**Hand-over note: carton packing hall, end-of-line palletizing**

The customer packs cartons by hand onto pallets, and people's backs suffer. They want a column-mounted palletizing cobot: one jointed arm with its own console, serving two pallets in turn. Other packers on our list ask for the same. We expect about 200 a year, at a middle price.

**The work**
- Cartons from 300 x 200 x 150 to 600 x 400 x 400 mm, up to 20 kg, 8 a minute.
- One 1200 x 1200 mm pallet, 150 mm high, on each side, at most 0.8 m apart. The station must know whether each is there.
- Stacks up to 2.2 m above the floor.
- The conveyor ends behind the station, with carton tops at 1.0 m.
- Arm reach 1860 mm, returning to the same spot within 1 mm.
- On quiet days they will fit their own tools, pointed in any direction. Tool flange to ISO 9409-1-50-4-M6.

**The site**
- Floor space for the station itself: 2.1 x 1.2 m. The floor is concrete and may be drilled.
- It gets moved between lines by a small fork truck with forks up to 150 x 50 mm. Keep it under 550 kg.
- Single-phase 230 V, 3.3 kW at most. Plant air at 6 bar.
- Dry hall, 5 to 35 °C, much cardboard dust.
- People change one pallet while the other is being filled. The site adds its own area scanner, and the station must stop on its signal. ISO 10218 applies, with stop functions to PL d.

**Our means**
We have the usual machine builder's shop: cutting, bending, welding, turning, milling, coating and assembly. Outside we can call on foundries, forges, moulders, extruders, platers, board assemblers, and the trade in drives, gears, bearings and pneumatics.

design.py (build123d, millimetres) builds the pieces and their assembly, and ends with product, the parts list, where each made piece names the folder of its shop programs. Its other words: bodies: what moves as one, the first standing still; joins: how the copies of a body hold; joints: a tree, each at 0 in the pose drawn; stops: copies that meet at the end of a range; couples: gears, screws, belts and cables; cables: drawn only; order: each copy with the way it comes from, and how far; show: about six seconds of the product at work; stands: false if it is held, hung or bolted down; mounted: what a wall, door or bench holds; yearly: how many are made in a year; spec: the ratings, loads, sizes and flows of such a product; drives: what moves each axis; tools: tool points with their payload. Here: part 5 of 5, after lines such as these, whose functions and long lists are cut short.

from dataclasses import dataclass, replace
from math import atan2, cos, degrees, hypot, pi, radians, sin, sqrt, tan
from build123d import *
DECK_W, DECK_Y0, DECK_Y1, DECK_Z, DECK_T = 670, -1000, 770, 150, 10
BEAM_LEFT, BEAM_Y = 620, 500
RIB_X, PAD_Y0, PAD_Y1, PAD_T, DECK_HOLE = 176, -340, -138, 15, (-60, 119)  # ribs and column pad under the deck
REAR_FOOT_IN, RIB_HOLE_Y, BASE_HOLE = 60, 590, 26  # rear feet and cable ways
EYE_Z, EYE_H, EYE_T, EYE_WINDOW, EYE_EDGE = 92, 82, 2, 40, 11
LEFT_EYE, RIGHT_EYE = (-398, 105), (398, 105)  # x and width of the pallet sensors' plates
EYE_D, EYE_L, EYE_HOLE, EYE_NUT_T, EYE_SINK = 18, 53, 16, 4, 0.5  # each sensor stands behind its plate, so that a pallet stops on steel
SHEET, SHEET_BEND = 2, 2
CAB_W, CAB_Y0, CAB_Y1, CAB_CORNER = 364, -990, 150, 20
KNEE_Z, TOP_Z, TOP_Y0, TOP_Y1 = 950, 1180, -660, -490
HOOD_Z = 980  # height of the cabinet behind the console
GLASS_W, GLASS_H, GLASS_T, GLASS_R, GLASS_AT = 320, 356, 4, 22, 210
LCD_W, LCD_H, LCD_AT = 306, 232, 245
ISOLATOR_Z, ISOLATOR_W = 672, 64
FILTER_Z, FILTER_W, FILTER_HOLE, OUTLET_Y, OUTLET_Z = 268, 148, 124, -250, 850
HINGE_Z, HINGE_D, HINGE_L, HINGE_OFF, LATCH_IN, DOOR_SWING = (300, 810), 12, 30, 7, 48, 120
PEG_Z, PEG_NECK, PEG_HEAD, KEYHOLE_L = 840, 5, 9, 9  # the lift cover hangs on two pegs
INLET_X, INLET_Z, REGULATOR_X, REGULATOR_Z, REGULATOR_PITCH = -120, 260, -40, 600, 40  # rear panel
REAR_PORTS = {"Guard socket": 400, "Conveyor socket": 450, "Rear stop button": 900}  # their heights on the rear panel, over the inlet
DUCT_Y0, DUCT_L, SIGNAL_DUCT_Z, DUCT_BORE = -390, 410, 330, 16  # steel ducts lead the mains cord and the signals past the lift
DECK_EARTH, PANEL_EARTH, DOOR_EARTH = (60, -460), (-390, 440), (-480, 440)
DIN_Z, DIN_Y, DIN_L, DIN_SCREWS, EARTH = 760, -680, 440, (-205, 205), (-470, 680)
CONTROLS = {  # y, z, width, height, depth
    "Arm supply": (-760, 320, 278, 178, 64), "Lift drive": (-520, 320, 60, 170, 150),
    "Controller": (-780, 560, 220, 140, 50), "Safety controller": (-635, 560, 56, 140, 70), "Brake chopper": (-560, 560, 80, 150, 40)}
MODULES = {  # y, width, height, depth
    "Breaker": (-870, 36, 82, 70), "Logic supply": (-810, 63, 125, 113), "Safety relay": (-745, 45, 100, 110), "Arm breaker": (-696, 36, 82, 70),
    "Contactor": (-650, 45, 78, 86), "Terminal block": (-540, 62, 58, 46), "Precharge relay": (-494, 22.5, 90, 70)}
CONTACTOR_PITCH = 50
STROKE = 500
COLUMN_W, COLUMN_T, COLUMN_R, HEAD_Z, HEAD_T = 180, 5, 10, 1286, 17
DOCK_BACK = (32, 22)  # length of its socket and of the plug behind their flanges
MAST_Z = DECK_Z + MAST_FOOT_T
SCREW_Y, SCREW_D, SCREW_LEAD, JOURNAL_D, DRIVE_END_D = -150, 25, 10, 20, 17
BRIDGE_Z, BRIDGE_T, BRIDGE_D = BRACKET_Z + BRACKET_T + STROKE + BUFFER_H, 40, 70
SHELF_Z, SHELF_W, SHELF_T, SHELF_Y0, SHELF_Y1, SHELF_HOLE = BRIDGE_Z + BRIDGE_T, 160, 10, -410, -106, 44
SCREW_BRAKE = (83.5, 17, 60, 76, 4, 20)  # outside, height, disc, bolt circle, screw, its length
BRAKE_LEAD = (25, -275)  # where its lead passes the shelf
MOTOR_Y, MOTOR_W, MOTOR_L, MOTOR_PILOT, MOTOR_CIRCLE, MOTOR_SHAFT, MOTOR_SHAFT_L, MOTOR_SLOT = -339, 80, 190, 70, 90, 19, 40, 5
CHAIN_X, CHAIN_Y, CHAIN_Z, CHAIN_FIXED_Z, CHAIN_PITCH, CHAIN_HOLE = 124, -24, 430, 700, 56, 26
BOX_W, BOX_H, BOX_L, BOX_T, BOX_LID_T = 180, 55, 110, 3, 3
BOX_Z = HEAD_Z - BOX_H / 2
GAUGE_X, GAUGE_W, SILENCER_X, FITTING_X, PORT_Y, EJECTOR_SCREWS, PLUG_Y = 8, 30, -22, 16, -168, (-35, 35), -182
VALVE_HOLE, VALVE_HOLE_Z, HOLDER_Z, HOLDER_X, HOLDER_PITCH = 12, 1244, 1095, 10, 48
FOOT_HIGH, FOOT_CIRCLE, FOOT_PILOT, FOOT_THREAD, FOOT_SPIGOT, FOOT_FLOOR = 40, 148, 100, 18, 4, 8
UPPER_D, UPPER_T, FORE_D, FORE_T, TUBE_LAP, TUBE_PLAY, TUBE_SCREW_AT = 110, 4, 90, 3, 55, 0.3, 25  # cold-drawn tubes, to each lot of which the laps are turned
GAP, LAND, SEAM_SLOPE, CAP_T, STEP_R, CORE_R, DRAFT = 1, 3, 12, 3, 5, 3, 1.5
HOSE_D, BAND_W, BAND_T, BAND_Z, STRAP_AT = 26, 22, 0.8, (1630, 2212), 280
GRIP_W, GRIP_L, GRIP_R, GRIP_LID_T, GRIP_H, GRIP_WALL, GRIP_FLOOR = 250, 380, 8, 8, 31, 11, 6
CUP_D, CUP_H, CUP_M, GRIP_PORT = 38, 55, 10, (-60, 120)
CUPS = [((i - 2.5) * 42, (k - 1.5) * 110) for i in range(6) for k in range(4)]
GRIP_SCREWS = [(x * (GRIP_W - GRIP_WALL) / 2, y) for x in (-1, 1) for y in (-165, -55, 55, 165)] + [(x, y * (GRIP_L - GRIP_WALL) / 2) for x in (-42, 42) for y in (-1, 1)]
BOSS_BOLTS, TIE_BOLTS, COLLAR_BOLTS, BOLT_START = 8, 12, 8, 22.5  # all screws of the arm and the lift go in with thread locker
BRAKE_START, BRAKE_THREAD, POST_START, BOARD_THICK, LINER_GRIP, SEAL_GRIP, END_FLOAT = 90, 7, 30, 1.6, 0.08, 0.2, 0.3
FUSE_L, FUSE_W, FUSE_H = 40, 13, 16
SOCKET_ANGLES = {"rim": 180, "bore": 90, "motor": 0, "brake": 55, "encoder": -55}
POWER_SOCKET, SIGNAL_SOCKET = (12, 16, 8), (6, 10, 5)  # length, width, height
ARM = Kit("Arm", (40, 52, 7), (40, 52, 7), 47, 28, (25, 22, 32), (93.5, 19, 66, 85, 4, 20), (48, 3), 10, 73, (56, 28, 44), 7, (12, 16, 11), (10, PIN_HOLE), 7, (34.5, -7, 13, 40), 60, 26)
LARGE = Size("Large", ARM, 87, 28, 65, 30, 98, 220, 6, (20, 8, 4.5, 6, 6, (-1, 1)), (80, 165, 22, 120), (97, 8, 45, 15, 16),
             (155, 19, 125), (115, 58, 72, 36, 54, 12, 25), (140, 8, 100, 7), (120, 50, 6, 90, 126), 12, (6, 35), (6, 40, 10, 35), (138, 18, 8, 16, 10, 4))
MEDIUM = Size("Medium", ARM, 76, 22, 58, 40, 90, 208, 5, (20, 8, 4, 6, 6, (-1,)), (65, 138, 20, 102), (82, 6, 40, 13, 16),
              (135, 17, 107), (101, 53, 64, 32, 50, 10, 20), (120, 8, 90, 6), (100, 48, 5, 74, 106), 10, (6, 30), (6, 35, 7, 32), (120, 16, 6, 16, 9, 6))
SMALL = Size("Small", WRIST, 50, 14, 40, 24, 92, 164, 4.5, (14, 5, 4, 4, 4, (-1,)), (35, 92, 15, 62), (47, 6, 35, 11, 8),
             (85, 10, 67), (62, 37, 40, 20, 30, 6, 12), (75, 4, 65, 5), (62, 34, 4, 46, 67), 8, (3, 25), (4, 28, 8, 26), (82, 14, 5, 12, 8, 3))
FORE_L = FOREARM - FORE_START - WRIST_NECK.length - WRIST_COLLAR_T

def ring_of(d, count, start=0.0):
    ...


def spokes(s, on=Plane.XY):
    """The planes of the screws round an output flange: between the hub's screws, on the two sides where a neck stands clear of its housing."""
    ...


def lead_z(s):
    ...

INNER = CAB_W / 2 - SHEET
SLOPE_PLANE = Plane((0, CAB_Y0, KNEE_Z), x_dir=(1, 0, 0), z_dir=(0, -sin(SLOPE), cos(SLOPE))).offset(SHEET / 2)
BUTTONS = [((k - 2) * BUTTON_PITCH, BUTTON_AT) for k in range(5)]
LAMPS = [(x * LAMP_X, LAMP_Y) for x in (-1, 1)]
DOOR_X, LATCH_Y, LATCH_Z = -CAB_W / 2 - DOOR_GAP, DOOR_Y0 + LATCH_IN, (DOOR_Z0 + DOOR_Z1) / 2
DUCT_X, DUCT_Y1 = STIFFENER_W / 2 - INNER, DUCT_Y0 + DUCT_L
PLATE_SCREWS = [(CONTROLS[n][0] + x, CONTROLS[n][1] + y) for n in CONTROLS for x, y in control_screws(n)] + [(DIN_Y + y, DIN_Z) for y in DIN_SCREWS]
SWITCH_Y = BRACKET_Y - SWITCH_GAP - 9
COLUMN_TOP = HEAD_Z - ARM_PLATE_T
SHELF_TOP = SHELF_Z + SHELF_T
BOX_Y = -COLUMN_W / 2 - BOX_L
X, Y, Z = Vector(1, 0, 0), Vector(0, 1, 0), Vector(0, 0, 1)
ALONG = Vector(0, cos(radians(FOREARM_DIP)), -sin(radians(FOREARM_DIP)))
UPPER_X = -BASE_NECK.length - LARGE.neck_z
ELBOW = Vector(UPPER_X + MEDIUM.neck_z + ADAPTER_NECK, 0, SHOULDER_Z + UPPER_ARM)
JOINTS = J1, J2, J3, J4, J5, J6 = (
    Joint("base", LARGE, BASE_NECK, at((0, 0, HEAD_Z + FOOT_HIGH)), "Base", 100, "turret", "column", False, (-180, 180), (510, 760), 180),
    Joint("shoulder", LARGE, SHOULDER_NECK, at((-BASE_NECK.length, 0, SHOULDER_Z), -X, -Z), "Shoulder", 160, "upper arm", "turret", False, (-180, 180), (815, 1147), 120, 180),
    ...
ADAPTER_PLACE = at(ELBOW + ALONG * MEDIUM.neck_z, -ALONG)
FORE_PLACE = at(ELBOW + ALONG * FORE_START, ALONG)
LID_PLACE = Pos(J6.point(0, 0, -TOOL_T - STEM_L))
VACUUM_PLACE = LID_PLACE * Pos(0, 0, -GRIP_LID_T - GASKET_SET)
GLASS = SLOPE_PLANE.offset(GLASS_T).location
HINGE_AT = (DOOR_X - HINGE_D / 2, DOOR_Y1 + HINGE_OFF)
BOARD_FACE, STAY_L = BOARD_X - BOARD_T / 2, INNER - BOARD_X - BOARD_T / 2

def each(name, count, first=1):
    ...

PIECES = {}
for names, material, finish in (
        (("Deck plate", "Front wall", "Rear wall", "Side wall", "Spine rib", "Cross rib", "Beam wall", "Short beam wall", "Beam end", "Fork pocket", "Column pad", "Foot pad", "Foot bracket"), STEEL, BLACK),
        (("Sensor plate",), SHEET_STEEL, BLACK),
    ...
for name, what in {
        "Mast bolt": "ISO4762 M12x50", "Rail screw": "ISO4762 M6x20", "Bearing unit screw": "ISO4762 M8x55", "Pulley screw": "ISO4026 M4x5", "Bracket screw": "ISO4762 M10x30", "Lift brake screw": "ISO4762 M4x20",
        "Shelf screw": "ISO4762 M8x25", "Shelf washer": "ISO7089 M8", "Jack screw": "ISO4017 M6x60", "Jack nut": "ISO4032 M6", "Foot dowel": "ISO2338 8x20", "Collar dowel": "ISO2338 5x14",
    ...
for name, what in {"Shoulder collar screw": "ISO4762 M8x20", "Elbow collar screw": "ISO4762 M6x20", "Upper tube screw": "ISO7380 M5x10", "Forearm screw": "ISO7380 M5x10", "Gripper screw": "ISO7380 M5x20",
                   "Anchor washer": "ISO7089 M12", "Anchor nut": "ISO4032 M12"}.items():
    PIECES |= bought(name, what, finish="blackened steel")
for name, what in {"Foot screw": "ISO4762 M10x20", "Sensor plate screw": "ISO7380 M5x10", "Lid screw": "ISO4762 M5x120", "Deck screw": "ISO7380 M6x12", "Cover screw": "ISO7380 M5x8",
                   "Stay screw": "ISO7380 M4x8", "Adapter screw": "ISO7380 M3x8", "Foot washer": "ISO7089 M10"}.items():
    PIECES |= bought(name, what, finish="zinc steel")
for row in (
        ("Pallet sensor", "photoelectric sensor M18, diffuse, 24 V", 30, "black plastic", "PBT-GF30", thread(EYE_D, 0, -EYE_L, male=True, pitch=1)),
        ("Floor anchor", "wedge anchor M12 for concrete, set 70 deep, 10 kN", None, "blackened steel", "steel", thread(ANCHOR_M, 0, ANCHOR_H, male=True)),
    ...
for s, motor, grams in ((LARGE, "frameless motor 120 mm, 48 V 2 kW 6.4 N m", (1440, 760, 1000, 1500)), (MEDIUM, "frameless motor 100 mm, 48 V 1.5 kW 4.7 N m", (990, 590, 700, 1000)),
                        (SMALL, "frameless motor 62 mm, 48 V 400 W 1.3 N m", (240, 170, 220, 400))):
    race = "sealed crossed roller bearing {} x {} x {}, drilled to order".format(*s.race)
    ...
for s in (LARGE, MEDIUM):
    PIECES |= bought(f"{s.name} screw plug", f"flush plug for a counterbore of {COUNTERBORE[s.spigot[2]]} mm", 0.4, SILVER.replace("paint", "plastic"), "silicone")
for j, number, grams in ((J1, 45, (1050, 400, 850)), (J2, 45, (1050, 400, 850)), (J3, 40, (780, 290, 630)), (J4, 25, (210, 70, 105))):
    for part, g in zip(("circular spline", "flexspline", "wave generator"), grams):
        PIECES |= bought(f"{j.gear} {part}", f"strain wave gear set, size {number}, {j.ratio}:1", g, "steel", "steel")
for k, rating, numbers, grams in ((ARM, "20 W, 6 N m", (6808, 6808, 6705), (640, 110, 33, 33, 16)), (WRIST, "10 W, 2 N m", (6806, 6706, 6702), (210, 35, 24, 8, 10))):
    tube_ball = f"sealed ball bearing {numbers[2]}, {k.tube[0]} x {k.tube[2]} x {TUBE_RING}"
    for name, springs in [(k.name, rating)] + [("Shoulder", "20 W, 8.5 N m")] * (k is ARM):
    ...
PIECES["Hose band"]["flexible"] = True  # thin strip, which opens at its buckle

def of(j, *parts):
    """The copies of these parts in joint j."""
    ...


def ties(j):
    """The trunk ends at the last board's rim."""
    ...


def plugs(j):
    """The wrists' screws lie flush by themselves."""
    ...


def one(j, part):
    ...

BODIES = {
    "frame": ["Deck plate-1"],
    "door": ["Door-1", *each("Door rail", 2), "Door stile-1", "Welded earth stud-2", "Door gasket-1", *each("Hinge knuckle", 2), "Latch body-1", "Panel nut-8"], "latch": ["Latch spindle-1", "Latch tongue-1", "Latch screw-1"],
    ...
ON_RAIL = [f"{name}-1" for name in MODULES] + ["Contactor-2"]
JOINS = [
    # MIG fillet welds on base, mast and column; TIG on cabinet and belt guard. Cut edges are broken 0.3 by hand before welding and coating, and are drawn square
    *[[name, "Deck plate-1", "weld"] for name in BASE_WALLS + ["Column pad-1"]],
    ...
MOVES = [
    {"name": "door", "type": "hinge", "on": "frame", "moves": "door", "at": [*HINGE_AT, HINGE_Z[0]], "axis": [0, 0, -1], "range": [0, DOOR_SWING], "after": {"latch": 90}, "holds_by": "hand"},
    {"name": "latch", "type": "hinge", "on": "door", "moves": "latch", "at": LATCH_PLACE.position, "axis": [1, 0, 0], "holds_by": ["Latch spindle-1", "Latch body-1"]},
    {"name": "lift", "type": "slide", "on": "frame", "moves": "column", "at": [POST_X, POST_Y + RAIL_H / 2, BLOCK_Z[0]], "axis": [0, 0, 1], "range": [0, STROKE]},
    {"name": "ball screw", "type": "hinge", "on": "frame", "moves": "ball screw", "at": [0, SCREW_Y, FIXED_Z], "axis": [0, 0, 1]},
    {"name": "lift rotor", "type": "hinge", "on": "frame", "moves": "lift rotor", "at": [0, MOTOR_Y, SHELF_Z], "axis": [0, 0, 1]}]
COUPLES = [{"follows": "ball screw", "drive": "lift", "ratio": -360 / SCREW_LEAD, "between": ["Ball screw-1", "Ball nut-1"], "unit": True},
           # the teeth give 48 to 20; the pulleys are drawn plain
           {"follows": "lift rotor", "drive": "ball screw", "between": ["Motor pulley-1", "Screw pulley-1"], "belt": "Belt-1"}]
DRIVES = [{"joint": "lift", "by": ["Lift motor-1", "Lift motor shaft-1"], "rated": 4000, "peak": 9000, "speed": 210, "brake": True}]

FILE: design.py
for j in JOINTS:
    spin = f"{j.name} rotor"
    BODIES[j.case] += of(j, "housing", "cap", "cap screw", "outer race", "gear case", "circular spline", "front flange", "shaft seal", "front outer ring", "rear outer ring", "motor case", "stator",
                         "tie screw", "housing screw", "gear dowel", "thermal pad", "brake", "brake screw", "encoder reader", "standoff", "drive board", "board screw", "trunk socket", "Motor socket", "Signal socket",
                         "gear seal", "reader dowel", "plate post", "tie plate", "cap gasket") + ties(j)
    BODIES[j.output] += of(j, "gap ring", "inner race", "hub", "hub screw", "hub dowel", "flexspline", "boss screw", "wire tube", "tube inner ring", "liner", "output encoder",
                           "hub seal", "output flange", "Flange key", "flange screw") + plugs(j)
    BODIES[spin] = of(j, "rotor shaft", "rotor", "wave generator", "front inner ring", "rear inner ring", "tube seal", "tube outer ring", "brake disc", "rotor encoder")
    # epoxy under stator and rotor; elsewhere a medium retaining compound, which lets go for service; the wire tube's cures with its bearing in place
    # the encoders' rings are a light push fit on their flat and key: they draw off for a change of brake, and go back to the same place
    JOINS += [[one(j, a), one(j, b), how] for a, b, how in (
        ("stator", "motor case", "glue"), ("rotor", "rotor shaft", "glue"), ("wave generator", "rotor shaft", "glue"), ("rotor encoder", "rotor shaft", "press"),
        ("wire tube", "hub", "glue"), ("liner", "wire tube", "press"), ("output encoder", "wire tube", "press"), ("shaft seal", "front flange", "press"), ("front outer ring", "front flange", "press"),
        ("rear outer ring", "motor case", "glue"), ("front inner ring", "rotor shaft", "press"), ("rear inner ring", "rotor shaft", "press"),
        ("tube seal", "rotor shaft", "press"), ("tube outer ring", "rotor shaft", "press"), ("tube inner ring", "wire tube", "glue"), ("thermal pad", "cap", "glue"), ("cap gasket", "cap", "glue"),
        ("hub dowel", "output flange", "press"), ("gap ring", "output flange", "press"), ("Flange key", "output flange", "press"), ("reader dowel", "motor case", "press"))]
    JOINS += [[pin, one(j, seat), "press"] for pin, seat in zip(of(j, "gear dowel"), ("outer race", "gear case"))] + [[name, one(j, "tie plate"), "tie"] for name in ties(j)]
    JOINS += [[name, one(j, "drive board"), "solder"] for name in of(j, "trunk socket", "Motor socket", "Signal socket")]
    parent, child = (j.case, j.output) if j.outward else (j.output, j.case)
    MOVES += [{"name": j.name, "type": "hinge", "on": parent, "moves": child, "at": j.point(0, 0, LAND + j.size.race[2] / 2), "axis": j.axis, "range": j.range},
              {"name": spin, "type": "hinge", "on": j.case, "moves": spin, "at": j.point(0, 0, j.size.front_z + 3), "axis": j.axis}]
    COUPLES += [{"follows": spin, "drive": j.name, "ratio": -j.ratio if j.outward else j.ratio, "between": of(j, "wave generator", "flexspline"), "unit": True}]
    DRIVES += [{"joint": j.name, "by": of(j, "stator", "rotor"), "rated": j.torque[0], "peak": j.torque[1], "speed": j.speed, "brake": True}]


# ---- Order of assembly
def put(copies, way=None, travel=0):
    step = {"put": [copies] if isinstance(copies, str) else copies}
    return {**step, "from": way, "travel": travel} if way else step


def group(name, steps, way=None, travel=0):
    return [{"group": name, "steps": steps}, put("@" + name, way, travel)]


def joint_steps(j):
    """Builds a joint on its output flange, on the bench, where it is greased, run in and zeroed; all but the key goes in straight along the axis."""
    s, u, (lower_dowel, upper_dowel), seals = j.size, j.axis, of(j, "gear dowel"), of(j, "gear seal")
    shaft = [put(of(j, "rotor shaft")), put(of(j, "tube seal"), -u, 10), put(of(j, "rotor"), u, 110), put(of(j, "rear inner ring", "rear outer ring"), u, 50), put(of(j, "front inner ring", "front outer ring"), -u, 50)]
    flange = [put(of(j, "front flange")), put(of(j, "shaft seal"), -u, 20)]
    motor = [put(of(j, "motor case")), put(of(j, "reader dowel"), u, 20), put(of(j, "stator"), -u, 70), *group(f"{j.name} shaft", shaft, -u, 130), *group(f"{j.name} flange", flange, -u, 50),
             put(of(j, "wave generator"), -u, 30), put(of(j, "brake", "brake disc"), u, 40), put(of(j, "brake screw"), u, 40)]
    board = [put(of(j, "drive board")), put(of(j, "trunk socket", "Motor socket", "Signal socket"), u, 20)]
    return [put(of(j, "output flange")), put(of(j, "Flange key"), Plane(j.output_face).x_dir, 20), put(of(j, "hub dowel"), u, 20), put(of(j, "gap ring"), u, 40), put(of(j, "inner race", "outer race"), u, 40),
            put(lower_dowel, u, 30), *group(f"{j.name} hub", [put(of(j, "hub")), put(of(j, "hub seal"), -u, 40)], u, 60), put(of(j, "hub screw"), -u, 70),
            put(of(j, "flexspline"), u, 30), put(of(j, "boss screw"), u, 90), put(of(j, "housing"), u, s.gear_top + 20), put(seals[0], u, s.top),
            *group(f"{j.name} gear case", [put(of(j, "gear case")), put(upper_dowel, u, 20), put(seals[1], u, 50)], u, s.top), put(of(j, "housing screw"), u, s.top),
            put(of(j, "circular spline"), u, s.top), put(seals[2], u, s.top), put(of(j, "wire tube"), u, s.top),
            *group(f"{j.name} motor", motor, u, s.top), put(of(j, "tie screw"), u, s.top), put(of(j, "tube inner ring", "tube outer ring"), u, 60),
            put(of(j, "rotor encoder"), u, 60), put(of(j, "liner"), u, s.top), put(of(j, "output encoder"), u, 60), put(of(j, "encoder reader"), u, 60), put(of(j, "standoff"), u, 60),
            *group(f"{j.name} board", board, u, 60), put(of(j, "plate post") + of(j, "board screw")[2:], u, 40)]


def radially(copies, s, face):
    return [put(name, spoke.z_dir, 40) for name, spoke in zip(copies, spokes(s, Plane(face)))]


def collar_steps(j, piece):
    """A collar's screws come in from the side, and go down beside the tube."""
    face = Plane(j.neck_face)
    return [{"put": [name], "path": [face.z_dir * 45, face.x_dir * x + face.y_dir * y]} for name, (x, y) in zip(each(piece, COLLAR_BOLTS), j.neck.holes)]


def fix_steps(j):
    """Screws a joint's output flange in its socket."""
    return radially(of(j, "flange screw"), j.size, j.output_face) + radially(plugs(j), j.size, j.output_face)


def close_steps(j):
    """Once the trunk is plugged in from both sides, it is tied and the cap goes on."""
    u = j.axis
    return [put(of(j, "tie plate"), u, 40), put(of(j, "board screw")[:2], u, 40), {"put": ties(j), "in_place": "tied"},
            *group(f"{j.name} cap", [put(of(j, "cap")), put(of(j, "thermal pad", "cap gasket"), -u, 60)], u, 80), put(of(j, "cap screw"), u, 90)]


UP_SLOPE = SLOPE_PLANE.z_dir
BASE_STEPS = [put("Deck plate-1"), put("Column pad-1", -Z, 40), put(each("Cross rib", 2), -Z, 130), put(each("Spine rib", 2), -Z, 130), put(["Beam wall-1", "Short beam wall-1"], -Z, 130),
              put(each("Side wall", 2) + each("Beam end", 2), -Z, 130), put(["Front wall-1", "Rear wall-1"], -Z, 130), put(each("Fork pocket", 2), X, DECK_W + 20),
              put(each("Foot pad", 2), -Y, 30), put(each("Foot pad", 2, 3), Y, 30),
              put(each("Foot bracket", 2), -Y, 30), put(each("Foot bracket", 2, 3), Y, 30), put(each("Foot washer", 8), -Y, 60), put(each("Foot washer", 8, 9), Y, 60),
              put(each("Foot screw", 8), -Y, 60), put(each("Foot screw", 8, 9), Y, 60),
              put("Base bush-1", Z, 20), put("Base bush-2", -X, 20), put("Base bush-3", X, 20)]
MAST_STEPS = [put("Mast foot-1"), put(each("Mast post", 2), Z, 30), put("Mast bridge-1", Y, 150), put(each("Guide rail", 2), Y, 30), put(each("Rail screw", 26), Y, 40),
              put(["Guide block-1", "Guide block-3"], Z, 820), put(["Guide block-2", "Guide block-4"], Z, 620), put(each("Buffer", 2), Z, 30), put(each("Buffer", 2, 3), -Z, 30),
              put("Limit switch-1", Z, 20), put(each("Switch screw", 2), Z, 50), put("Limit switch-2", -Z, 20), put(each("Switch screw", 2, 3), -Z, 50),
              *group("jack", [put("Jack screw-1"), put("Jack nut-1", Y, 30)], -Y, 30)]
# the nut never leaves its screw
SCREW_STEPS = [put(["Ball screw-1", "Ball nut-1"]), put("Nut bracket-1", Z, 690), put(each("Nut screw", 6), -Z, 60), put(["Screw bearing-1", "Screw bearing ring-1"], Z, 110), put("Locknut-1", Z, 70),
               put(["Floating bearing-1", "Floating bearing ring-1"], -Z, 30)]
SHELF_STEPS = [put("Motor shelf-1"), put("Valve bush-2", Z, 20), put(["Lift motor-1", "Lift motor shaft-1"], -Z, 60), put(each("Motor screw", 4), -Z, MOTOR_L + 30), put(each("Motor nut", 4), Z, 20)]

# the belt is looped round the loose motor pulley, and both go down together with the motor slid inward; the jack screw then tensions it
BELT_STEPS = [put("Motor pulley-1"), {"put": ["Belt-1"], "path": [-Y * 60, Z * 30]}]
COLUMN_STEPS = [put("Column tube-1"), put("Column floor-1", -Z, 30), put("Column head-1", Z, 30), put("Carriage-1", -Y, 30), put(each("Arm dowel", 2), Z, 20), put("Column socket-1", Z, 50),
                put(each("Dock screw", 3), Z, 20)]
DOOR_STEPS = [put("Door-1"), put(each("Hinge knuckle", 2), -X, 20), put([*each("Door rail", 2), "Welded earth stud-2"], X, 20), put("Door stile-1", X, 30),
              put("Door gasket-1", X, 30), put(["Latch body-1", "Latch spindle-1"], -X, 40), put("Panel nut-8", X, 30)]
CABINET_STEPS = [put("Left panel-1"), put(each("Hinge pin", 2), -X, 30), put(["Welded earth stud-1", *each("Cable duct", 2)], X, 20), put(each("Duct bush", 2), -Y, 20), put(each("Duct bush", 2, 3), Y, 20),
                 *group("hood", [put("Rear hood-1"), put(each("Cover nut", 4), -Z, 10)], X, 30), put("Console top-1", Z, 30),
                 *group("right side", [put("Right panel-1"), put(each("Cover nut", 8, 5), -X, 10), put(each("Cover peg", 2), X, 10)], X, 30), put("Front panel-1", -Y, 40),
                 put("Touch screen-1", UP_SLOPE, 50), put(["Stop button-1", *each("Push button", 2), "Release button-1", "USB port-1"], UP_SLOPE, 60), put(each("Panel nut", 5), -UP_SLOPE, 50), put("Keys-1", UP_SLOPE, 30),
                 *[put([f"Lamp base-{k}", f"Lamp dome-{k}"], Z, 40) for k in (1, 2)], put(each("Panel nut", 2, 6), -Z, 40),
                 put(["Isolator plate-1", "Isolator dial-1", "Isolator knob-1"], -Y, 30), put("Isolator switch-1", Y, 30), put(["Filter fan-1", "Fan filter mat-1"], -Y, 80), put(["Outlet filter-1", "Outlet filter mat-1"], -X, 40),
                 put([f"{name}-1" for name in REAR_PORTS], Y, 40), put(each("Panel nut", 3, 9), -Y, 40),
                 put("Gland-1", Y, 30), put("Gland nut-1", -Y, 30), put("Regulator-1", Y, 20), put(each("Rear screw", 2), -Y, 30), put("Fixed chain end-1", -Y, 20), put(each("Rear screw", 2, 3), Y, 30),
                 {"group": "door", "steps": DOOR_STEPS}, {"put": ["@door"], "turn": {"at": [*HINGE_AT, 0], "axis": [0, 0, -1], "angle": 90}, "from": Z, "travel": 30},
                 put("Latch tongue-1", X, 30), put("Latch screw-1", X, 30)]
PLATE_STEPS = [put("Backplate-1"), put([f"{name}-1" for name in (*CONTROLS, "DIN rail", "Earth stud")], -X, 20), put(each("Plate screw", len(PLATE_SCREWS)), -X, 170), put(ON_RAIL, -X, 20),
               put(each("Backplate stay", 2), X, 10)]
BOX_STEPS = [put("Valve box-1"), put("Air elbow-1", -X, 20), put("Elbow nut-1", X, 20), put("Ejector-1", -Y, 120), put(each("Ejector screw", 2), -Z, 20), put(["Silencer-1", "Vacuum fitting-1"], -Z, 20)]
# both links are bonded and cured in their jigs before any joint goes on
UPPER_STEPS = [put("Upper tube-1"), put("Shoulder collar-1", -Z, 70), put("Elbow collar-1", Z, 70),
               put(["Upper tube screw-1", "Upper tube screw-3"], -Y, 40), put(["Upper tube screw-2", "Upper tube screw-4"], Y, 40)]
FOREARM_STEPS = [put("Elbow adapter-1"), put("Forearm tube-1", ALONG, 70), put("Adapter screw-1", -X, 20), put("Adapter screw-2", X, 20), put(["Hose strap-1", "Strap holder-1"], ALONG, FORE_L - STRAP_AT + 20),
                 *group("wrist collar", [put("Wrist collar-1"), put("Flange key-7", X, 20)], ALONG, 70), put("Forearm screw-1", -X, 20), put("Forearm screw-2", X, 20)]
WRIST_STEPS = [put("Tool flange-1"), *[step for j in (J6, J5, J4) for step in group(f"{j.name} joint", joint_steps(j), j.axis, 40) + fix_steps(j)], *close_steps(J6), *close_steps(J5)]
ARM_STEPS = [*group("base joint", joint_steps(J1), Z, 40), *fix_steps(J1), *group("shoulder joint", joint_steps(J2), -X, 40), *fix_steps(J2), *close_steps(J1),
             put("Collar dowel-1", Z, 20), *group("upper arm", UPPER_STEPS, Z, 30), *collar_steps(J2, "Shoulder collar screw"),
             *group("elbow joint", [*joint_steps(J3), put("Trunk gland-1", X, 30), put("Collar dowel-2", -Z, 20)], Z, 30), *collar_steps(J3, "Elbow collar screw"), *close_steps(J2),
             *group("forearm", FOREARM_STEPS, X, 60), *fix_steps(J3), *close_steps(J3),
             *group("wrist", WRIST_STEPS, ALONG, 40), *radially(each("Wrist collar screw", 6), SMALL, J4.neck_face), *close_steps(J4),
             *group("adapter cap", [put("Medium cap-2"), put(["Wrist fuse-1", "Medium cap gasket-2"], ALONG, 60)], -ALONG, 60), put(each("Medium cap screw", 4, 5), -ALONG, 80),
             # the bands open, and go on last, so that the driver has room for the collars' screws
             {"put": each("Hose band", 2), "in_place": "opened"}, put(each("Band holder", 2), -Y, 30)]
ORDER = [
    *group("base", BASE_STEPS),
    *[step for k in (1, 2) for step in group(f"sensor {k}", [put(f"Sensor plate-{k}"), put(f"Sensor nut-{k}", Y, 10), put(f"Pallet sensor-{k}", Y, 10), put(f"Sensor nut-{k + 2}", Y, 60)], -Y, 70)],
    put(each("Sensor plate screw", 4), -Y, 20), put("Earth stud-2", Z, 20),
    *group("mast", MAST_STEPS, Z, 30), put(each("Mast bolt", 6), Z, 60), *group("ball screw", SCREW_STEPS, Y, 150), put(each("Bearing unit screw", 6), Y, 70),
    *group("column", COLUMN_STEPS, Y, 300), put(each("Carriage screw", 16), Y, 30), put(each("Bracket screw", 4), Y, 40),
    put("Cable bush-1", X, 20), put("Moving chain end-1", X, 20), put(each("Chain screw", 2), X, 70),
    *group("motor shelf", SHELF_STEPS, Z, 360), put(each("Shelf washer", 4), Z, 20), put(each("Shelf screw", 4), Z, 40),
    put(["Screw brake-1", "Screw brake disc-1"], Z, 60), put(each("Lift brake screw", 3), Z, 40), put("Screw pulley-1", Z, 40), put("Pulley screw-1", X, 10),
    *group("belt", BELT_STEPS, Z, 160), put("Pulley screw-2", X, 10),
    *group("belt guard", [put("Belt guard-1"), put("Guard side-1", -X, 10), put("Guard side-2", X, 10)], Z, 500), put(each("Guard screw", 2), Z, 460),
    *group("controls", PLATE_STEPS, Z, 30), put(each("Deck screw", 3, 9), Z, 20), *group("cabinet", CABINET_STEPS, Z, 1200), put(each("Deck screw", 8), Z, 20), put(each("Stay screw", 2), X, 20),
    put("Belt cover-1", Z, 20), put(each("Cover screw", 4), Z, 20),
    {"group": "lift cover", "steps": [put("Lift cover-1"), put(each("Cover grip", 2), X, 30)]}, {"put": ["@lift cover"], "path": [Z * KEYHOLE_L, X * 30]}, put(each("Cover screw", 8, 5), X, 20),
    put("Column hose holder-1", -Y, 20), put(each("Holder screw", 2), -Y, 50), put("Valve bush-1", -Y, 20),
    *group("arm foot", [put("Arm foot-1"), put(["Foot dowel-1", "Foot plug-1"], -Z, 40), put(each("Dock screw", 3, 4), -Z, 30), put("Arm plate-1", -Z, 40), put(each("Arm foot screw", 8), -Z, 40)], Z, 30),
    put(each("Arm plate screw", 4), Z, 40), *ARM_STEPS, *group("valve box", BOX_STEPS, -Y, 20),
    *group("valve lid", [put("Valve lid-1"), put(["Pressure switch-1", "Pressure display-1"], -Y, 40)], -Y, 40), put(each("Lid screw", 4), -Y, 140),
    put("Tool dowel-1", -Z, 20), *group("stem", [put("Gripper stem-1"), put(each("Stem dowel", 2), -Z, 20)], -Z, 20), put(each("Stem screw", 4), -Z, 30),
    put("Stem seal-1", -Z, 10), put("Vacuum lid-1", -Z, 20), put(each("Stem foot screw", 4), -Z, 30), put("Hose fitting-1", Z, 20),
    put("Vacuum gasket-1", -Z, 20), put("Vacuum box-1", -Z, 20), put(each("Gripper screw", len(GRIP_SCREWS)), Z, 30), put(each("Suction cup", len(CUPS)), -Z, 20),
    put("Port plug-1", -X, 20), put("Port plug-2", X, 20),
    # on site, before the arm is run
    put(each("Floor anchor", 4), Z, 160), put(each("Anchor washer", 4), Z, 90), put(each("Anchor nut", 4), Z, 90)]


# ---- Cables
def cable(d, finish, *corners):
    """A run through corners (body, point), each rounded to a little over three diameters, or to its third item."""
    points = [Vector(corner[1]) for corner in corners]
    ways = [(b - a).normalized() for a, b in zip(points, points[1:])]
    through = [[corners[0][0], points[0], ways[0]]]
    for (body, _, *given), p, a, b in zip(corners[1:], points[1:], ways, ways[1:]):
        half, radius = radians(a.get_angle(b)) / 2, given[0] if given else 3.05 * d
        if half < 0.01:
            through.append([body, p, a])
        else:
            through += [[body, p - a * radius * tan(half), a], [body, p + (b - a).normalized() * radius * (1 / cos(half) - 1), (a + b).normalized()], [body, p + b * radius * tan(half), b]]
    return {"d": d, "finish": finish, "through": through + [[corners[-1][0], points[-1], ways[-1]]]}


def lead(d, finish, body, *points):
    return cable(d, finish, *[(body, p) for p in points])


def socket_z(s, socket_size):
    return s.board_z + BOARD_THICK + socket_size[2] / 2


def by_neck(j, d):
    """From the socket at the board's rim down past the motor and out through the neck."""
    s, mouth, up = j.size, j.size.kit.board[2] - 4, socket_z(j.size, j.size.kit.plug)
    lane, rise = max(s.motor[4] / 2 + d / 2 + 2, mouth + 3.1 * d) + (5 if s is LARGE else 0), 7 if s is SMALL else 29
    return [(j.case, j.point(*p)) for p in ((-mouth, 0, up), (-lane, 0, up), (-lane, 0, s.neck_z + rise), (-j.neck.length - s.race[2] - 2, 0, s.neck_z))]


def by_bore(j):
    """From the output's side up the wire tube to the socket at the board's hole."""
    s, up = j.size, socket_z(j.size, j.size.kit.plug)
    return [(j.output, j.point(0, 0, s.hub_top + 10)), (j.case, j.point(0, 0, up)), (j.case, j.point(0, 3 * s.kit.trunk + 1, up))]


def to_fuse(side):
    """From the elbow adapter's middle to one end of the fuse holder under its cap."""
    x, y, z, out = *ARM.pad[:2], MEDIUM.boss_z - FUSE_H / 2, 15 if side < 0 else 23
    return [("forearm", (ADAPTER_PLACE * Pos(*p)).position) for p in ((0, 0, MEDIUM.neck_z), (x, y + side * (FUSE_L / 2 + out), z - 50), (x, y + side * (FUSE_L / 2 + out), z), (x, y + side * FUSE_L / 2, z))]


def joint_leads(j):
    s, k = j.size, j.size.kit
    mouth, up = k.board[0] - 1.5, socket_z(s, POWER_SOCKET)
    out = max(mouth, s.motor[4] / 2) + 3.1 * k.lead
    leads = [lead(k.lead, "orange rubber", j.case, *[j.point(x, 0, h) for x, h in ((s.motor[0] / 2 - 3, lead_z(s)), (out, lead_z(s)), (out, up), (mouth, up))])]
    for name, start, h in (("brake", k.brake[0] / 2, s.case_top + k.brake[1] - 6), ("encoder", k.reader_d / 2, s.brake_top + 1)):
        place, up = j.place * Rot(0, 0, SOCKET_ANGLES[name]), socket_z(s, SIGNAL_SOCKET)
        leads += [lead(2, "black rubber", j.case, *[(place * Pos(r, y, z)).position for r, z in ((start, h), (mouth + 6.5, h), (mouth + 6.5, up), (mouth, up))]) for y in (-1.25, 1.25)]
    return leads


def terminal(name, across_face=0.0, up=20.0):
    """A point on the front of a device on the backplate."""
    y, z, depth = (*CONTROLS[name][:2], CONTROLS[name][4]) if name in CONTROLS else (MODULES[name][0], DIN_Z, MODULES[name][3])
    return Vector(BOARD_FACE - depth, y + across_face, z + up)


def jumper(d, finish, a, b, x):
    return lead(d, finish, "frame", a, (x, a.Y, a.Z), (x, b.Y, b.Z), b)


def to_device(d, a, x, back, way):
    """From a terminal to the back of a device in a panel, which faces along way."""
    return lead(d, "grey rubber", "frame", a, (x, a.Y, a.Z), back - way * 45, back)


def by_duct(k, end):
    """Lead number k of five: forward through the signal duct, and on to a terminal."""
    x, z = ring_of(8, 5)[k]
    return [(DUCT_X + x, DUCT_Y1 + 40, SIGNAL_DUCT_Z + z), (DUCT_X + x, DUCT_Y0 - 20, SIGNAL_DUCT_Z + z), (-110 + 6 * k, end.Y, end.Z - 60), (-60 + 6 * k, end.Y, end.Z), end]


def by_chain(x):
    """Down the cable chain from its fixed end, and up to the hole in the column; x: the lane in the chain."""
    bends = [("frame", (CHAIN_X + x, FIXED_END.Y, CHAIN_LOW), CHAIN_R), ("column", (CHAIN_X + x, CHAIN_Y, CHAIN_LOW), CHAIN_R)]
    return [("frame", FIXED_END + (x, 0, 150)), *bends, ("column", MOVING_END + (x, 0, x))]


def behind_glass(x, along, depth):
    return (GLASS * Pos(x, along, -depth)).position


HOSE_Y, HOLDER_Y = -UPPER_D / 2 - BAND_T - 5 - HOSE_D / 2, -COLUMN_W / 2 - 9 - HOSE_D / 2
BIGHT_R, BIGHT_L = 80, 180
BIGHT_Z = HOLDER_Z - 12 - BIGHT_R
STRAP = (FORE_PLACE * Pos(0, -FORE_D / 2 - BAND_T - 5 - HOSE_D / 2, STRAP_AT)).position
HOSE_END = (LID_PLACE * Pos(*GRIP_PORT, 34)).position
HOSE = [("column", (HOLDER_X, HOLDER_Y, HOLDER_Z + 25), -Z), ("column", (HOLDER_X, HOLDER_Y, HOLDER_Z - 12), -Z),
        # a bight over the hood gives the base its full turn
        *[("column", (HOLDER_X + x * BIGHT_R, HOLDER_Y - y, BIGHT_Z), way) for x, y, way in (
            (0, BIGHT_R, -Y), (0, BIGHT_L, -Y), (-1, BIGHT_L + BIGHT_R, -X), (-2, BIGHT_L, Y), (-2.5, BIGHT_L - BIGHT_R, (-1, 0.7, 0)))],
        ("column", (-280, -150, 1056), (-1, 0.7, 1.7)), ("column", (-306, -112, 1160), Z), ("upper arm", (-265, -110, 1333), (0.3, 0, 1)), ("upper arm", (-222, -110, 1490), (0.26, 0.08, 1)),
        *[("upper arm", (UPPER_X, HOSE_Y, z + dz), Z) for z, dz in ((BAND_Z[0], -14), (BAND_Z[0], 14))], ("upper arm", (UPPER_X - 16, HOSE_Y, 1920), Z),
        *[("upper arm", (UPPER_X, HOSE_Y, BAND_Z[1] + dz), Z) for dz in (-14, 12)], ("upper arm", (-158, -104, 2304), (1, -0.65, 0.9)), ("forearm", (-45, -146, 2338), X),
        ("forearm", (70, -118, 2305), (1, 0.6, -0.3)), ("forearm", (158, 30, 2300), (0.05, 1, 0.4)), ("forearm", (105, 170, 2410), (-0.9, 1, 0.75)),
        ("forearm", STRAP - ALONG * 14, ALONG), ("forearm", STRAP + ALONG * 14, ALONG), ("forearm", (-122, 612, 2362), (-0.6, 1, -0.3)), ("forearm", (-250, 790, 2300), (-0.9, 1, -0.25)),
        ("tool", (-312, 930, 2285), (0, 1, -0.1)), ("tool", (-262, 1130, 2270), (0.35, 1, -0.1)), ("tool", (-225, 1330, 2200), (0, 0.3, -1)),
        ("tool", (-228, 1255, 2095), (0, -1, 0)), ("tool", HOSE_END + Z * 25, -Z), ("tool", HOSE_END, -Z)]
FIXED_END, MOVING_END = Vector(CHAIN_X, CAB_Y1 - SHEET - 28, CHAIN_FIXED_Z), Vector(CHAIN_X, CHAIN_Y, CHAIN_Z)
ELBOW_PORT = Vector(-BOX_W / 2 - 30, PLUG_Y, BOX_Z - 45)
CHAIN_LOW, CHAIN_R, ISOLATOR_BACK = DECK_Z + 60, 68, Vector(0, CAB_Y0 + SHEET + 62, ISOLATOR_Z)
GREEN_YELLOW = "#9ab020 rubber"

# Rails
#   230 V, 20 A: gland, duct, isolator, breaker; from there the logic supply, the arm supply and the lift drive.
#   Earth: from the cord past the isolator to the terminal strip, from there to studs of their own on backplate, deck and cabinet, and from the cabinet's stud to the door's.
#   48 V, 62 A at most: arm supply, 50 A breaker, two contactors in series, brake chopper, terminal strip, cable chain, the plug under the arm's foot, then the trunk from drive board to drive board; a 25 A fuse in the elbow adapter guards the wrists.
#   The precharge relay and its 10 ohm lie across the second contactor, on the same safety channel: they fill the boards' 2.4 mF with 4.8 A at most, and that contactor closes 0.15 s later.
#   24 V, 10 A: logic supply to controller, safety controller, safety relay, screen, lamps, buttons, fan, pallet sensors, limit switches, conveyor socket, ejector valves, pressure switch, and by the trunk to each board's processor and encoders.
#   Safe 24 V, 6 A: from two delayed contacts of the safety relay in series to all eight brakes and to each board's gate drivers.
#   The trunk carries 48 V and return (6 mm2 to the fuse, 2.5 mm2 beyond), both 24 V rails (0.75 mm2, on fused terminals) and the CAN pair, which a plug in the last board ends.
#   Each length that twists is gripped at both ends, by a tie plate, the foot's plug or the elbow's gland. It is loose FEP cores, drawn as one cable
# Each joint's board drives its motor (orange lead: 4 mm2 for 63 A peak, in the wrists 1 mm2 for 17 A), switches and watches its brake, and reads both encoders (black leads).
# The lift drive feeds the lift motor, its brake and encoder by one hybrid cable, and the screw's brake by a lead of its own; it closes both if the column's weight leaves the motor, as when the belt breaks.
# The safety controller reads each joint's safety read head, whose checked frames the boards pass on over CAN, and the lift's encoder. On two channels it limits speed and each joint's angle, and keeps the arm out of the console's sector.
# Force is not safety rated: at full speed the station runs behind a scanner or a fence on the guard socket. When that trips, the drives ramp down within their peak torque, and the brakes close at standstill.
# Either stop button, or the safety controller when a limit or a ramp is broken, opens both channels of the safety relay. Its instant contacts start the same ramp; 1 s later the delayed ones drop both contactors,
# whose mirror contacts it watches, the precharge relay, the safe 24 V and the lift drive's torque-off inputs: no motor has torque and all brakes close, whatever a processor does. The ejector stays on.
# Only a failed drive or supply closes the brakes at speed. The gears of base, shoulder and elbow then see at most 530, 1240 and 640 N m, which they bear as a rare shock.
# To free a trapped person, the release button under the screen is held: the axis picked there, the lift too, then creeps under power at 25 mm/s, and its drive has the load before its brake lifts.
# If the 48 V has failed, the joint's board shorts the motor's windings and lifts the brake in short pulses, so that the joint sinks 5 degrees a second at most.
CABLES = [
    # vacuum hose
    {"d": HOSE_D, "finish": "black plastic", "through": [[body, p, Vector(way).normalized()] for body, p, way in HOSE]},
    cable(7, "black rubber", *[("frame", p) for p in (terminal("Terminal block", 18), (40, -522, DIN_Z + 20), (40, -440, 920), (164, -340, 920), (164, 40, 920))], *by_chain(-3),
          *[("column", p) for p in ((0, CHAIN_Y, CHAIN_Z - 3), (0, CHAIN_Y, 900), (0, 0, 1100), (0, 0, COLUMN_TOP - DOCK_BACK[0]))]),
    cable(7, "black rubber", ("column", (0, 0, HEAD_Z - FOOT_SPIGOT + DOCK_BACK[1])), *by_bore(J1)),
    cable(7, "black rubber", *by_neck(J1, 7), *by_bore(J2)), cable(7, "black rubber", *by_neck(J2, 7), *by_neck(J3, 7)[::-1]),
    cable(7, "black rubber", *by_bore(J3)[::-1], *to_fuse(1)), cable(4.5, "black rubber", *to_fuse(-1)[:0:-1], ("forearm", ELBOW + ALONG * 70), *by_neck(J4, 4.5)[::-1]),
    cable(4.5, "black rubber", *by_bore(J4)[::-1], *by_neck(J5, 4.5)[::-1]), cable(4.5, "black rubber", *by_bore(J5)[::-1], *by_neck(J6, 4.5)[::-1]),
    *[run for j in JOINTS for run in joint_leads(j)],
    # cable chain with the trunk and the valve lead in it; its links are drawn as one round run
    cable(22, "black plastic", ("frame", FIXED_END - Z * 25), *by_chain(0)[1:3], ("column", MOVING_END - Z * 25)),
    cable(4, "grey rubber", *[("frame", p) for p in (terminal("Controller", 95, -15), (-15, -685, 545), (-15, -440, 932), (166, -340, 932), (166, 48, 932))], *by_chain(5),
          *[("column", p) for p in ((24, CHAIN_Y, CHAIN_Z + 5), (24, -40, VALVE_HOLE_Z - 80), (0, -40, VALVE_HOLE_Z), (0, PORT_Y + 30, VALVE_HOLE_Z))]),
    # air: from the regulator in a loop over the hood to the elbow, on to the ejector, and from there to the hose
    cable(6, "#dcdcd8 plastic", *[("frame", p) for p in ((REGULATOR_X - 27, CAB_Y1 + 26, REGULATOR_Z), (-150, CAB_Y1 + 26, REGULATOR_Z), (-150, CAB_Y1 + 26, HOOD_Z + 6), (-150, -420, HOOD_Z + 6))],
          *[("column", p) for p in ((-176, -330, 1070), (-156, PLUG_Y, 1130), ELBOW_PORT - Z * 25, ELBOW_PORT)]),
    lead(6, "#dcdcd8 plastic", "column", (8 - BOX_W / 2, PLUG_Y, BOX_Z), (-68, PLUG_Y, BOX_Z), (-56, PORT_Y, BOX_Z - 10), (-45, PORT_Y, BOX_Z - 14)),
    lead(12, "black plastic", "column", (FITTING_X, PORT_Y, HEAD_Z - BOX_H - 42), (FITTING_X, PORT_Y, 1170), (HOLDER_X, HOLDER_Y, HOLDER_Z + 45), (HOLDER_X, HOLDER_Y, HOLDER_Z + 25)),
    lead(4, "grey rubber", "column", (GAUGE_X, BOX_Y - BOX_LID_T + 20, BOX_Z + 8), (GAUGE_X, PORT_Y + 8, BOX_Z + 8)),
    # the pressure switch reads the vacuum at the ejector's gauge port, by a loop that lets the lid come off
    lead(4, "#dcdcd8 plastic", "column", (GAUGE_X, BOX_Y - BOX_LID_T + 20, BOX_Z), (GAUGE_X, PORT_Y, BOX_Z), (65, PORT_Y, BOX_Z), (65, PORT_Y + 24, BOX_Z - 14), (45, PORT_Y + 24, BOX_Z - 14)),
    # mains
    lead(9, "black rubber", "frame", (INLET_X, CAB_Y1 + 22, INLET_Z), (INLET_X, 112, INLET_Z), (DUCT_X, DUCT_Y1 + 35, INLET_Z), (DUCT_X, DUCT_Y0 - 25, INLET_Z), (-100, -600, 450), ISOLATOR_BACK + (-12, 70, 0), ISOLATOR_BACK - X * 12),
    to_device(8, terminal("Breaker", -8), 40, ISOLATOR_BACK + X * 12, -Y),
    jumper(4, "black rubber", terminal("Breaker", 8, 32), terminal("Logic supply", 0, 52), 10),
    jumper(6, "black rubber", terminal("Breaker", -8, -32), terminal("Arm supply", -100, 60), 10), jumper(6, "black rubber", terminal("Breaker", 8, -25), terminal("Lift drive", -15, 60), -40),
    # earth
    lead(4, GREEN_YELLOW, "frame", a := terminal("Terminal block", 8, 22), (-45, a.Y, a.Z), ISOLATOR_BACK + (0, 45, 18), ISOLATOR_BACK + Z * 18),
    lead(4, GREEN_YELLOW, "frame", a := terminal("Terminal block", 22, -20), (60, a.Y, a.Z), (60, EARTH[0], EARTH[1] + 10), (BOARD_FACE - 5, EARTH[0], EARTH[1] + 10)),
    lead(4, GREEN_YELLOW, "frame", a := terminal("Terminal block", 26, -10), (30, a.Y, a.Z), (30, -440, 690), (DECK_EARTH[0], DECK_EARTH[1] + 10, 260), (DECK_EARTH[0], DECK_EARTH[1] + 10, DECK_Z + 5)),
    lead(4, GREEN_YELLOW, "frame", a := terminal("Terminal block", 26, 10), (-110, a.Y, a.Z), (-140, PANEL_EARTH[0], PANEL_EARTH[1] - 10), (5 - INNER, PANEL_EARTH[0], PANEL_EARTH[1] - 10)),
    cable(4, GREEN_YELLOW, *[("frame", p) for p in ((5 - INNER, PANEL_EARTH[0], PANEL_EARTH[1] - 10), (-150, PANEL_EARTH[0], PANEL_EARTH[1] - 18), (-150, -440, 330))],
          *[("door", p) for p in ((-150, -500, 330), (-150, DOOR_EARTH[0], DOOR_EARTH[1] - 10), (DOOR_X + 5, DOOR_EARTH[0], DOOR_EARTH[1] - 10))]),
    # 48 V and the lift motor
    jumper(8, "red rubber", terminal("Arm supply", 110, 60), terminal("Arm breaker", 0, -28), 40), jumper(6, "red rubber", terminal("Arm breaker", 0, 28), terminal("Contactor", 0, 28), 38),
    jumper(6, "red rubber", terminal("Contactor", 0, -28), terminal("Contactor", CONTACTOR_PITCH, -28), 38), jumper(8, "red rubber", terminal("Contactor", CONTACTOR_PITCH + 8, 28), terminal("Brake chopper", -20, 20), 26),
    jumper(3, "red rubber", terminal("Contactor", CONTACTOR_PITCH + 14, -34), terminal("Precharge relay", 0, -38), 46),
    jumper(3, "red rubber", terminal("Contactor", CONTACTOR_PITCH + 18, 36), terminal("Precharge relay", 0, 38), 46),
    jumper(8, "red rubber", terminal("Brake chopper", 15, 55), terminal("Terminal block", 0, -20), 60),
    lead(9, "orange rubber", "frame", terminal("Lift drive", 15, 40), (-50, -505, 360), (-50, -450, 560), (0, -450, SHELF_Z - MOTOR_L + 40), (0, MOTOR_Y - MOTOR_W / 2 - 16, SHELF_Z - MOTOR_L + 40)),
    lead(4, "grey rubber", "frame", a := terminal("Lift drive", -10, 30), (-30, a.Y, a.Z), (-30, -440, 540), (*BRAKE_LEAD, 580), (*BRAKE_LEAD, SHELF_TOP + 14),
         (BRAKE_LEAD[0], SCREW_Y - sqrt(SCREW_BRAKE[0] ** 2 / 4 - BRAKE_LEAD[0] ** 2), SHELF_TOP + 14)),
    # 24 V and signals
    jumper(4, "grey rubber", terminal("Logic supply", 0, -45), terminal("Controller", 95, 55), 15), jumper(4, "grey rubber", terminal("Safety relay", 0, -35), terminal("Controller", 60, 55), 20),
    *[jumper(4, "grey rubber", terminal("Safety relay", 14, 30 - 10 * k), terminal("Contactor", k * CONTACTOR_PITCH - 14, 14), 18 - 8 * k) for k in range(2)],
    jumper(4, "grey rubber", terminal("Safety relay", 14, -15), terminal("Terminal block", -22, -12), 2), jumper(4, "grey rubber", terminal("Safety relay", 14, -40), terminal("Lift drive", 0, 76), -32),
    jumper(4, "grey rubber", terminal("Logic supply", 20, 52), terminal("Terminal block", -22, 22), -6), jumper(4, "grey rubber", terminal("Controller", 95, 30), terminal("Terminal block", -20, -22), 0),
    jumper(4, "grey rubber", terminal("Controller", 95, 10), terminal("Lift drive", 15, 72), -25),
    jumper(4, "grey rubber", terminal("Safety relay", 14, 42), terminal("Precharge relay", 4, 28), -16),
    jumper(4, "grey rubber", terminal("Safety controller", -20, 60), terminal("Safety relay", 6, -26), -12), jumper(4, "grey rubber", terminal("Safety controller", 18, 60), terminal("Terminal block", -12, -24), -8),
    jumper(4, "grey rubber", terminal("Safety controller", -16, -58), terminal("Controller", 95, -58), 50), jumper(4, "grey rubber", terminal("Safety controller", 16, -58), terminal("Lift drive", -22, 78), -22),
    to_device(4, terminal("Safety controller", 0, 60), -42, behind_glass(*BUTTONS[3], 40), UP_SLOPE),
    to_device(4, terminal("Safety relay", 0, 42), -10, behind_glass(*BUTTONS[0], 40), UP_SLOPE),
    *[to_device(4, terminal("Controller", -100 + 10 * k, 60), -30 + 8 * k, behind_glass(*BUTTONS[k], 40), UP_SLOPE) for k in (1, 2, 4)],
    to_device(6, terminal("Controller", 10, 55), -55, behind_glass(-60, LCD_AT, GLASS_T + 28), UP_SLOPE),
    *[lead(4, "grey rubber", "frame", a := terminal("Controller", 30 + 8 * k, 30), (-70 - 10 * k, a.Y, a.Z), (-70 - 10 * k, y, 960), (x, y, TOP_Z - 90), (x, y, TOP_Z - 25)) for k, (x, y) in enumerate(LAMPS)],
    to_device(4, terminal("Controller", -100, 10), 10, Vector(0, CAB_Y0 + 62, FILTER_Z), -Y),
    *[lead(4, "grey rubber", "frame", a := terminal("Controller", 10 + 10 * k, 10), (-60 - 10 * k, a.Y, a.Z), (-60 - 10 * k, -420, z), (-60 - 10 * k, -290, z), (0, -270, z), (0, SWITCH_Y - 9, z))
      for k, z in enumerate((MAST_Z + 20, BRIDGE_Z - 20))],
    *[lead(4, "grey rubber", "frame", (eye[0], BEAM_Y + EYE_SINK + EYE_L, EYE_Z), (eye[0], RIB_HOLE_Y, EYE_Z), (x, RIB_HOLE_Y, EYE_Z), (x, 400, 132.5), (x, DECK_HOLE[1], 132.5), (x, DECK_HOLE[1], SIGNAL_DUCT_Z - 9 + 6 * k),
           (-140, DECK_HOLE[1], SIGNAL_DUCT_Z - 9 + 6 * k), *by_duct(3 + k, terminal("Controller", 44 + 12 * k, 10)))
      for k, (eye, x) in enumerate(((LEFT_EYE, DECK_HOLE[0] - 2.2), (RIGHT_EYE, DECK_HOLE[0] + 2.2)))],
    *[lead(4, "grey rubber", "frame", (INLET_X, CAB_Y1 - 30, z), (INLET_X, CAB_Y1 - 50, z), *by_duct(k, end))
      for k, (z, end) in enumerate(zip(REAR_PORTS.values(), (terminal("Safety controller", 0, 30), terminal("Controller", 70, -10), terminal("Safety relay", -14, -20))))]]


def pose(lift, base, shoulder, elbow, turn, seconds, tilt=0):
    """A pose in which the gripper hangs plumb, but for its tilt."""
    return {"move": {"lift": lift, "base": base, "shoulder": shoulder, "elbow": elbow, "wrist 1": shoulder + elbow, "wrist 2": tilt, "wrist 3": turn}, "seconds": seconds}

product = {
    "name": "Column-mounted palletizing cobot",
    "yearly": 200,
    "pieces": PIECES,
    "bodies": BODIES,
    "joins": JOINS,
    "joints": MOVES,
    "stops": [{"joint": "lift", "at": 0, "between": ["Nut bracket-1", "Buffer-1"]}, {"joint": "lift", "at": STROKE, "between": ["Nut bracket-1", "Buffer-3"]},
              {"joint": "door", "at": 0, "between": ["Door gasket-1", "Left panel-1"]}, {"joint": "door", "at": DOOR_SWING, "between": ["Hinge knuckle-1", "Hinge pin-1"]}],
    "couples": COUPLES,
    "drives": DRIVES,
    "tools": [{"on": "Vacuum box-1", "at": (VACUUM_PLACE * Pos(0, 0, -GRIP_H - CUP_H)).position, "payload_kg": 20}],
    "cables": CABLES,
    "order": ORDER,
    # it stands by itself for transport, and is anchored to the floor for work
    "stands": False,
    "mounted": each("Foot bracket", 4) + each("Floor anchor", 4),
    "show": [pose(0, 0, 48, 12, 0, 1.0), pose(100, -55, 35, 10, 55, 0.7), pose(0, -110, 68, 12, 110, 0.8), pose(100, -55, 35, 10, 55, 0.7), pose(0, 0, 48, 12, 0, 0.7),
             pose(STROKE, 90, 12, -10, -90, 2.4, 20), pose(STROKE, 90, 22, -10, -90, 0.5), pose(0, 0, 0, 0, 0, 2.4)],
    "spec": {"grams": 460000, "volts": 230, "watts": 3300, "mates": [["Tool flange-1", "PCD 50"]],
             # the gripper works 0.8 bar below the room's pressure, not above it
             "flows": [{"of": "air", "bar": 0.8, "in": (VACUUM_PLACE * Pos(*CUPS[7], -GRIP_H - 4)).position, "out": HOSE_END - Z * 28, "bore": 4}]},
}
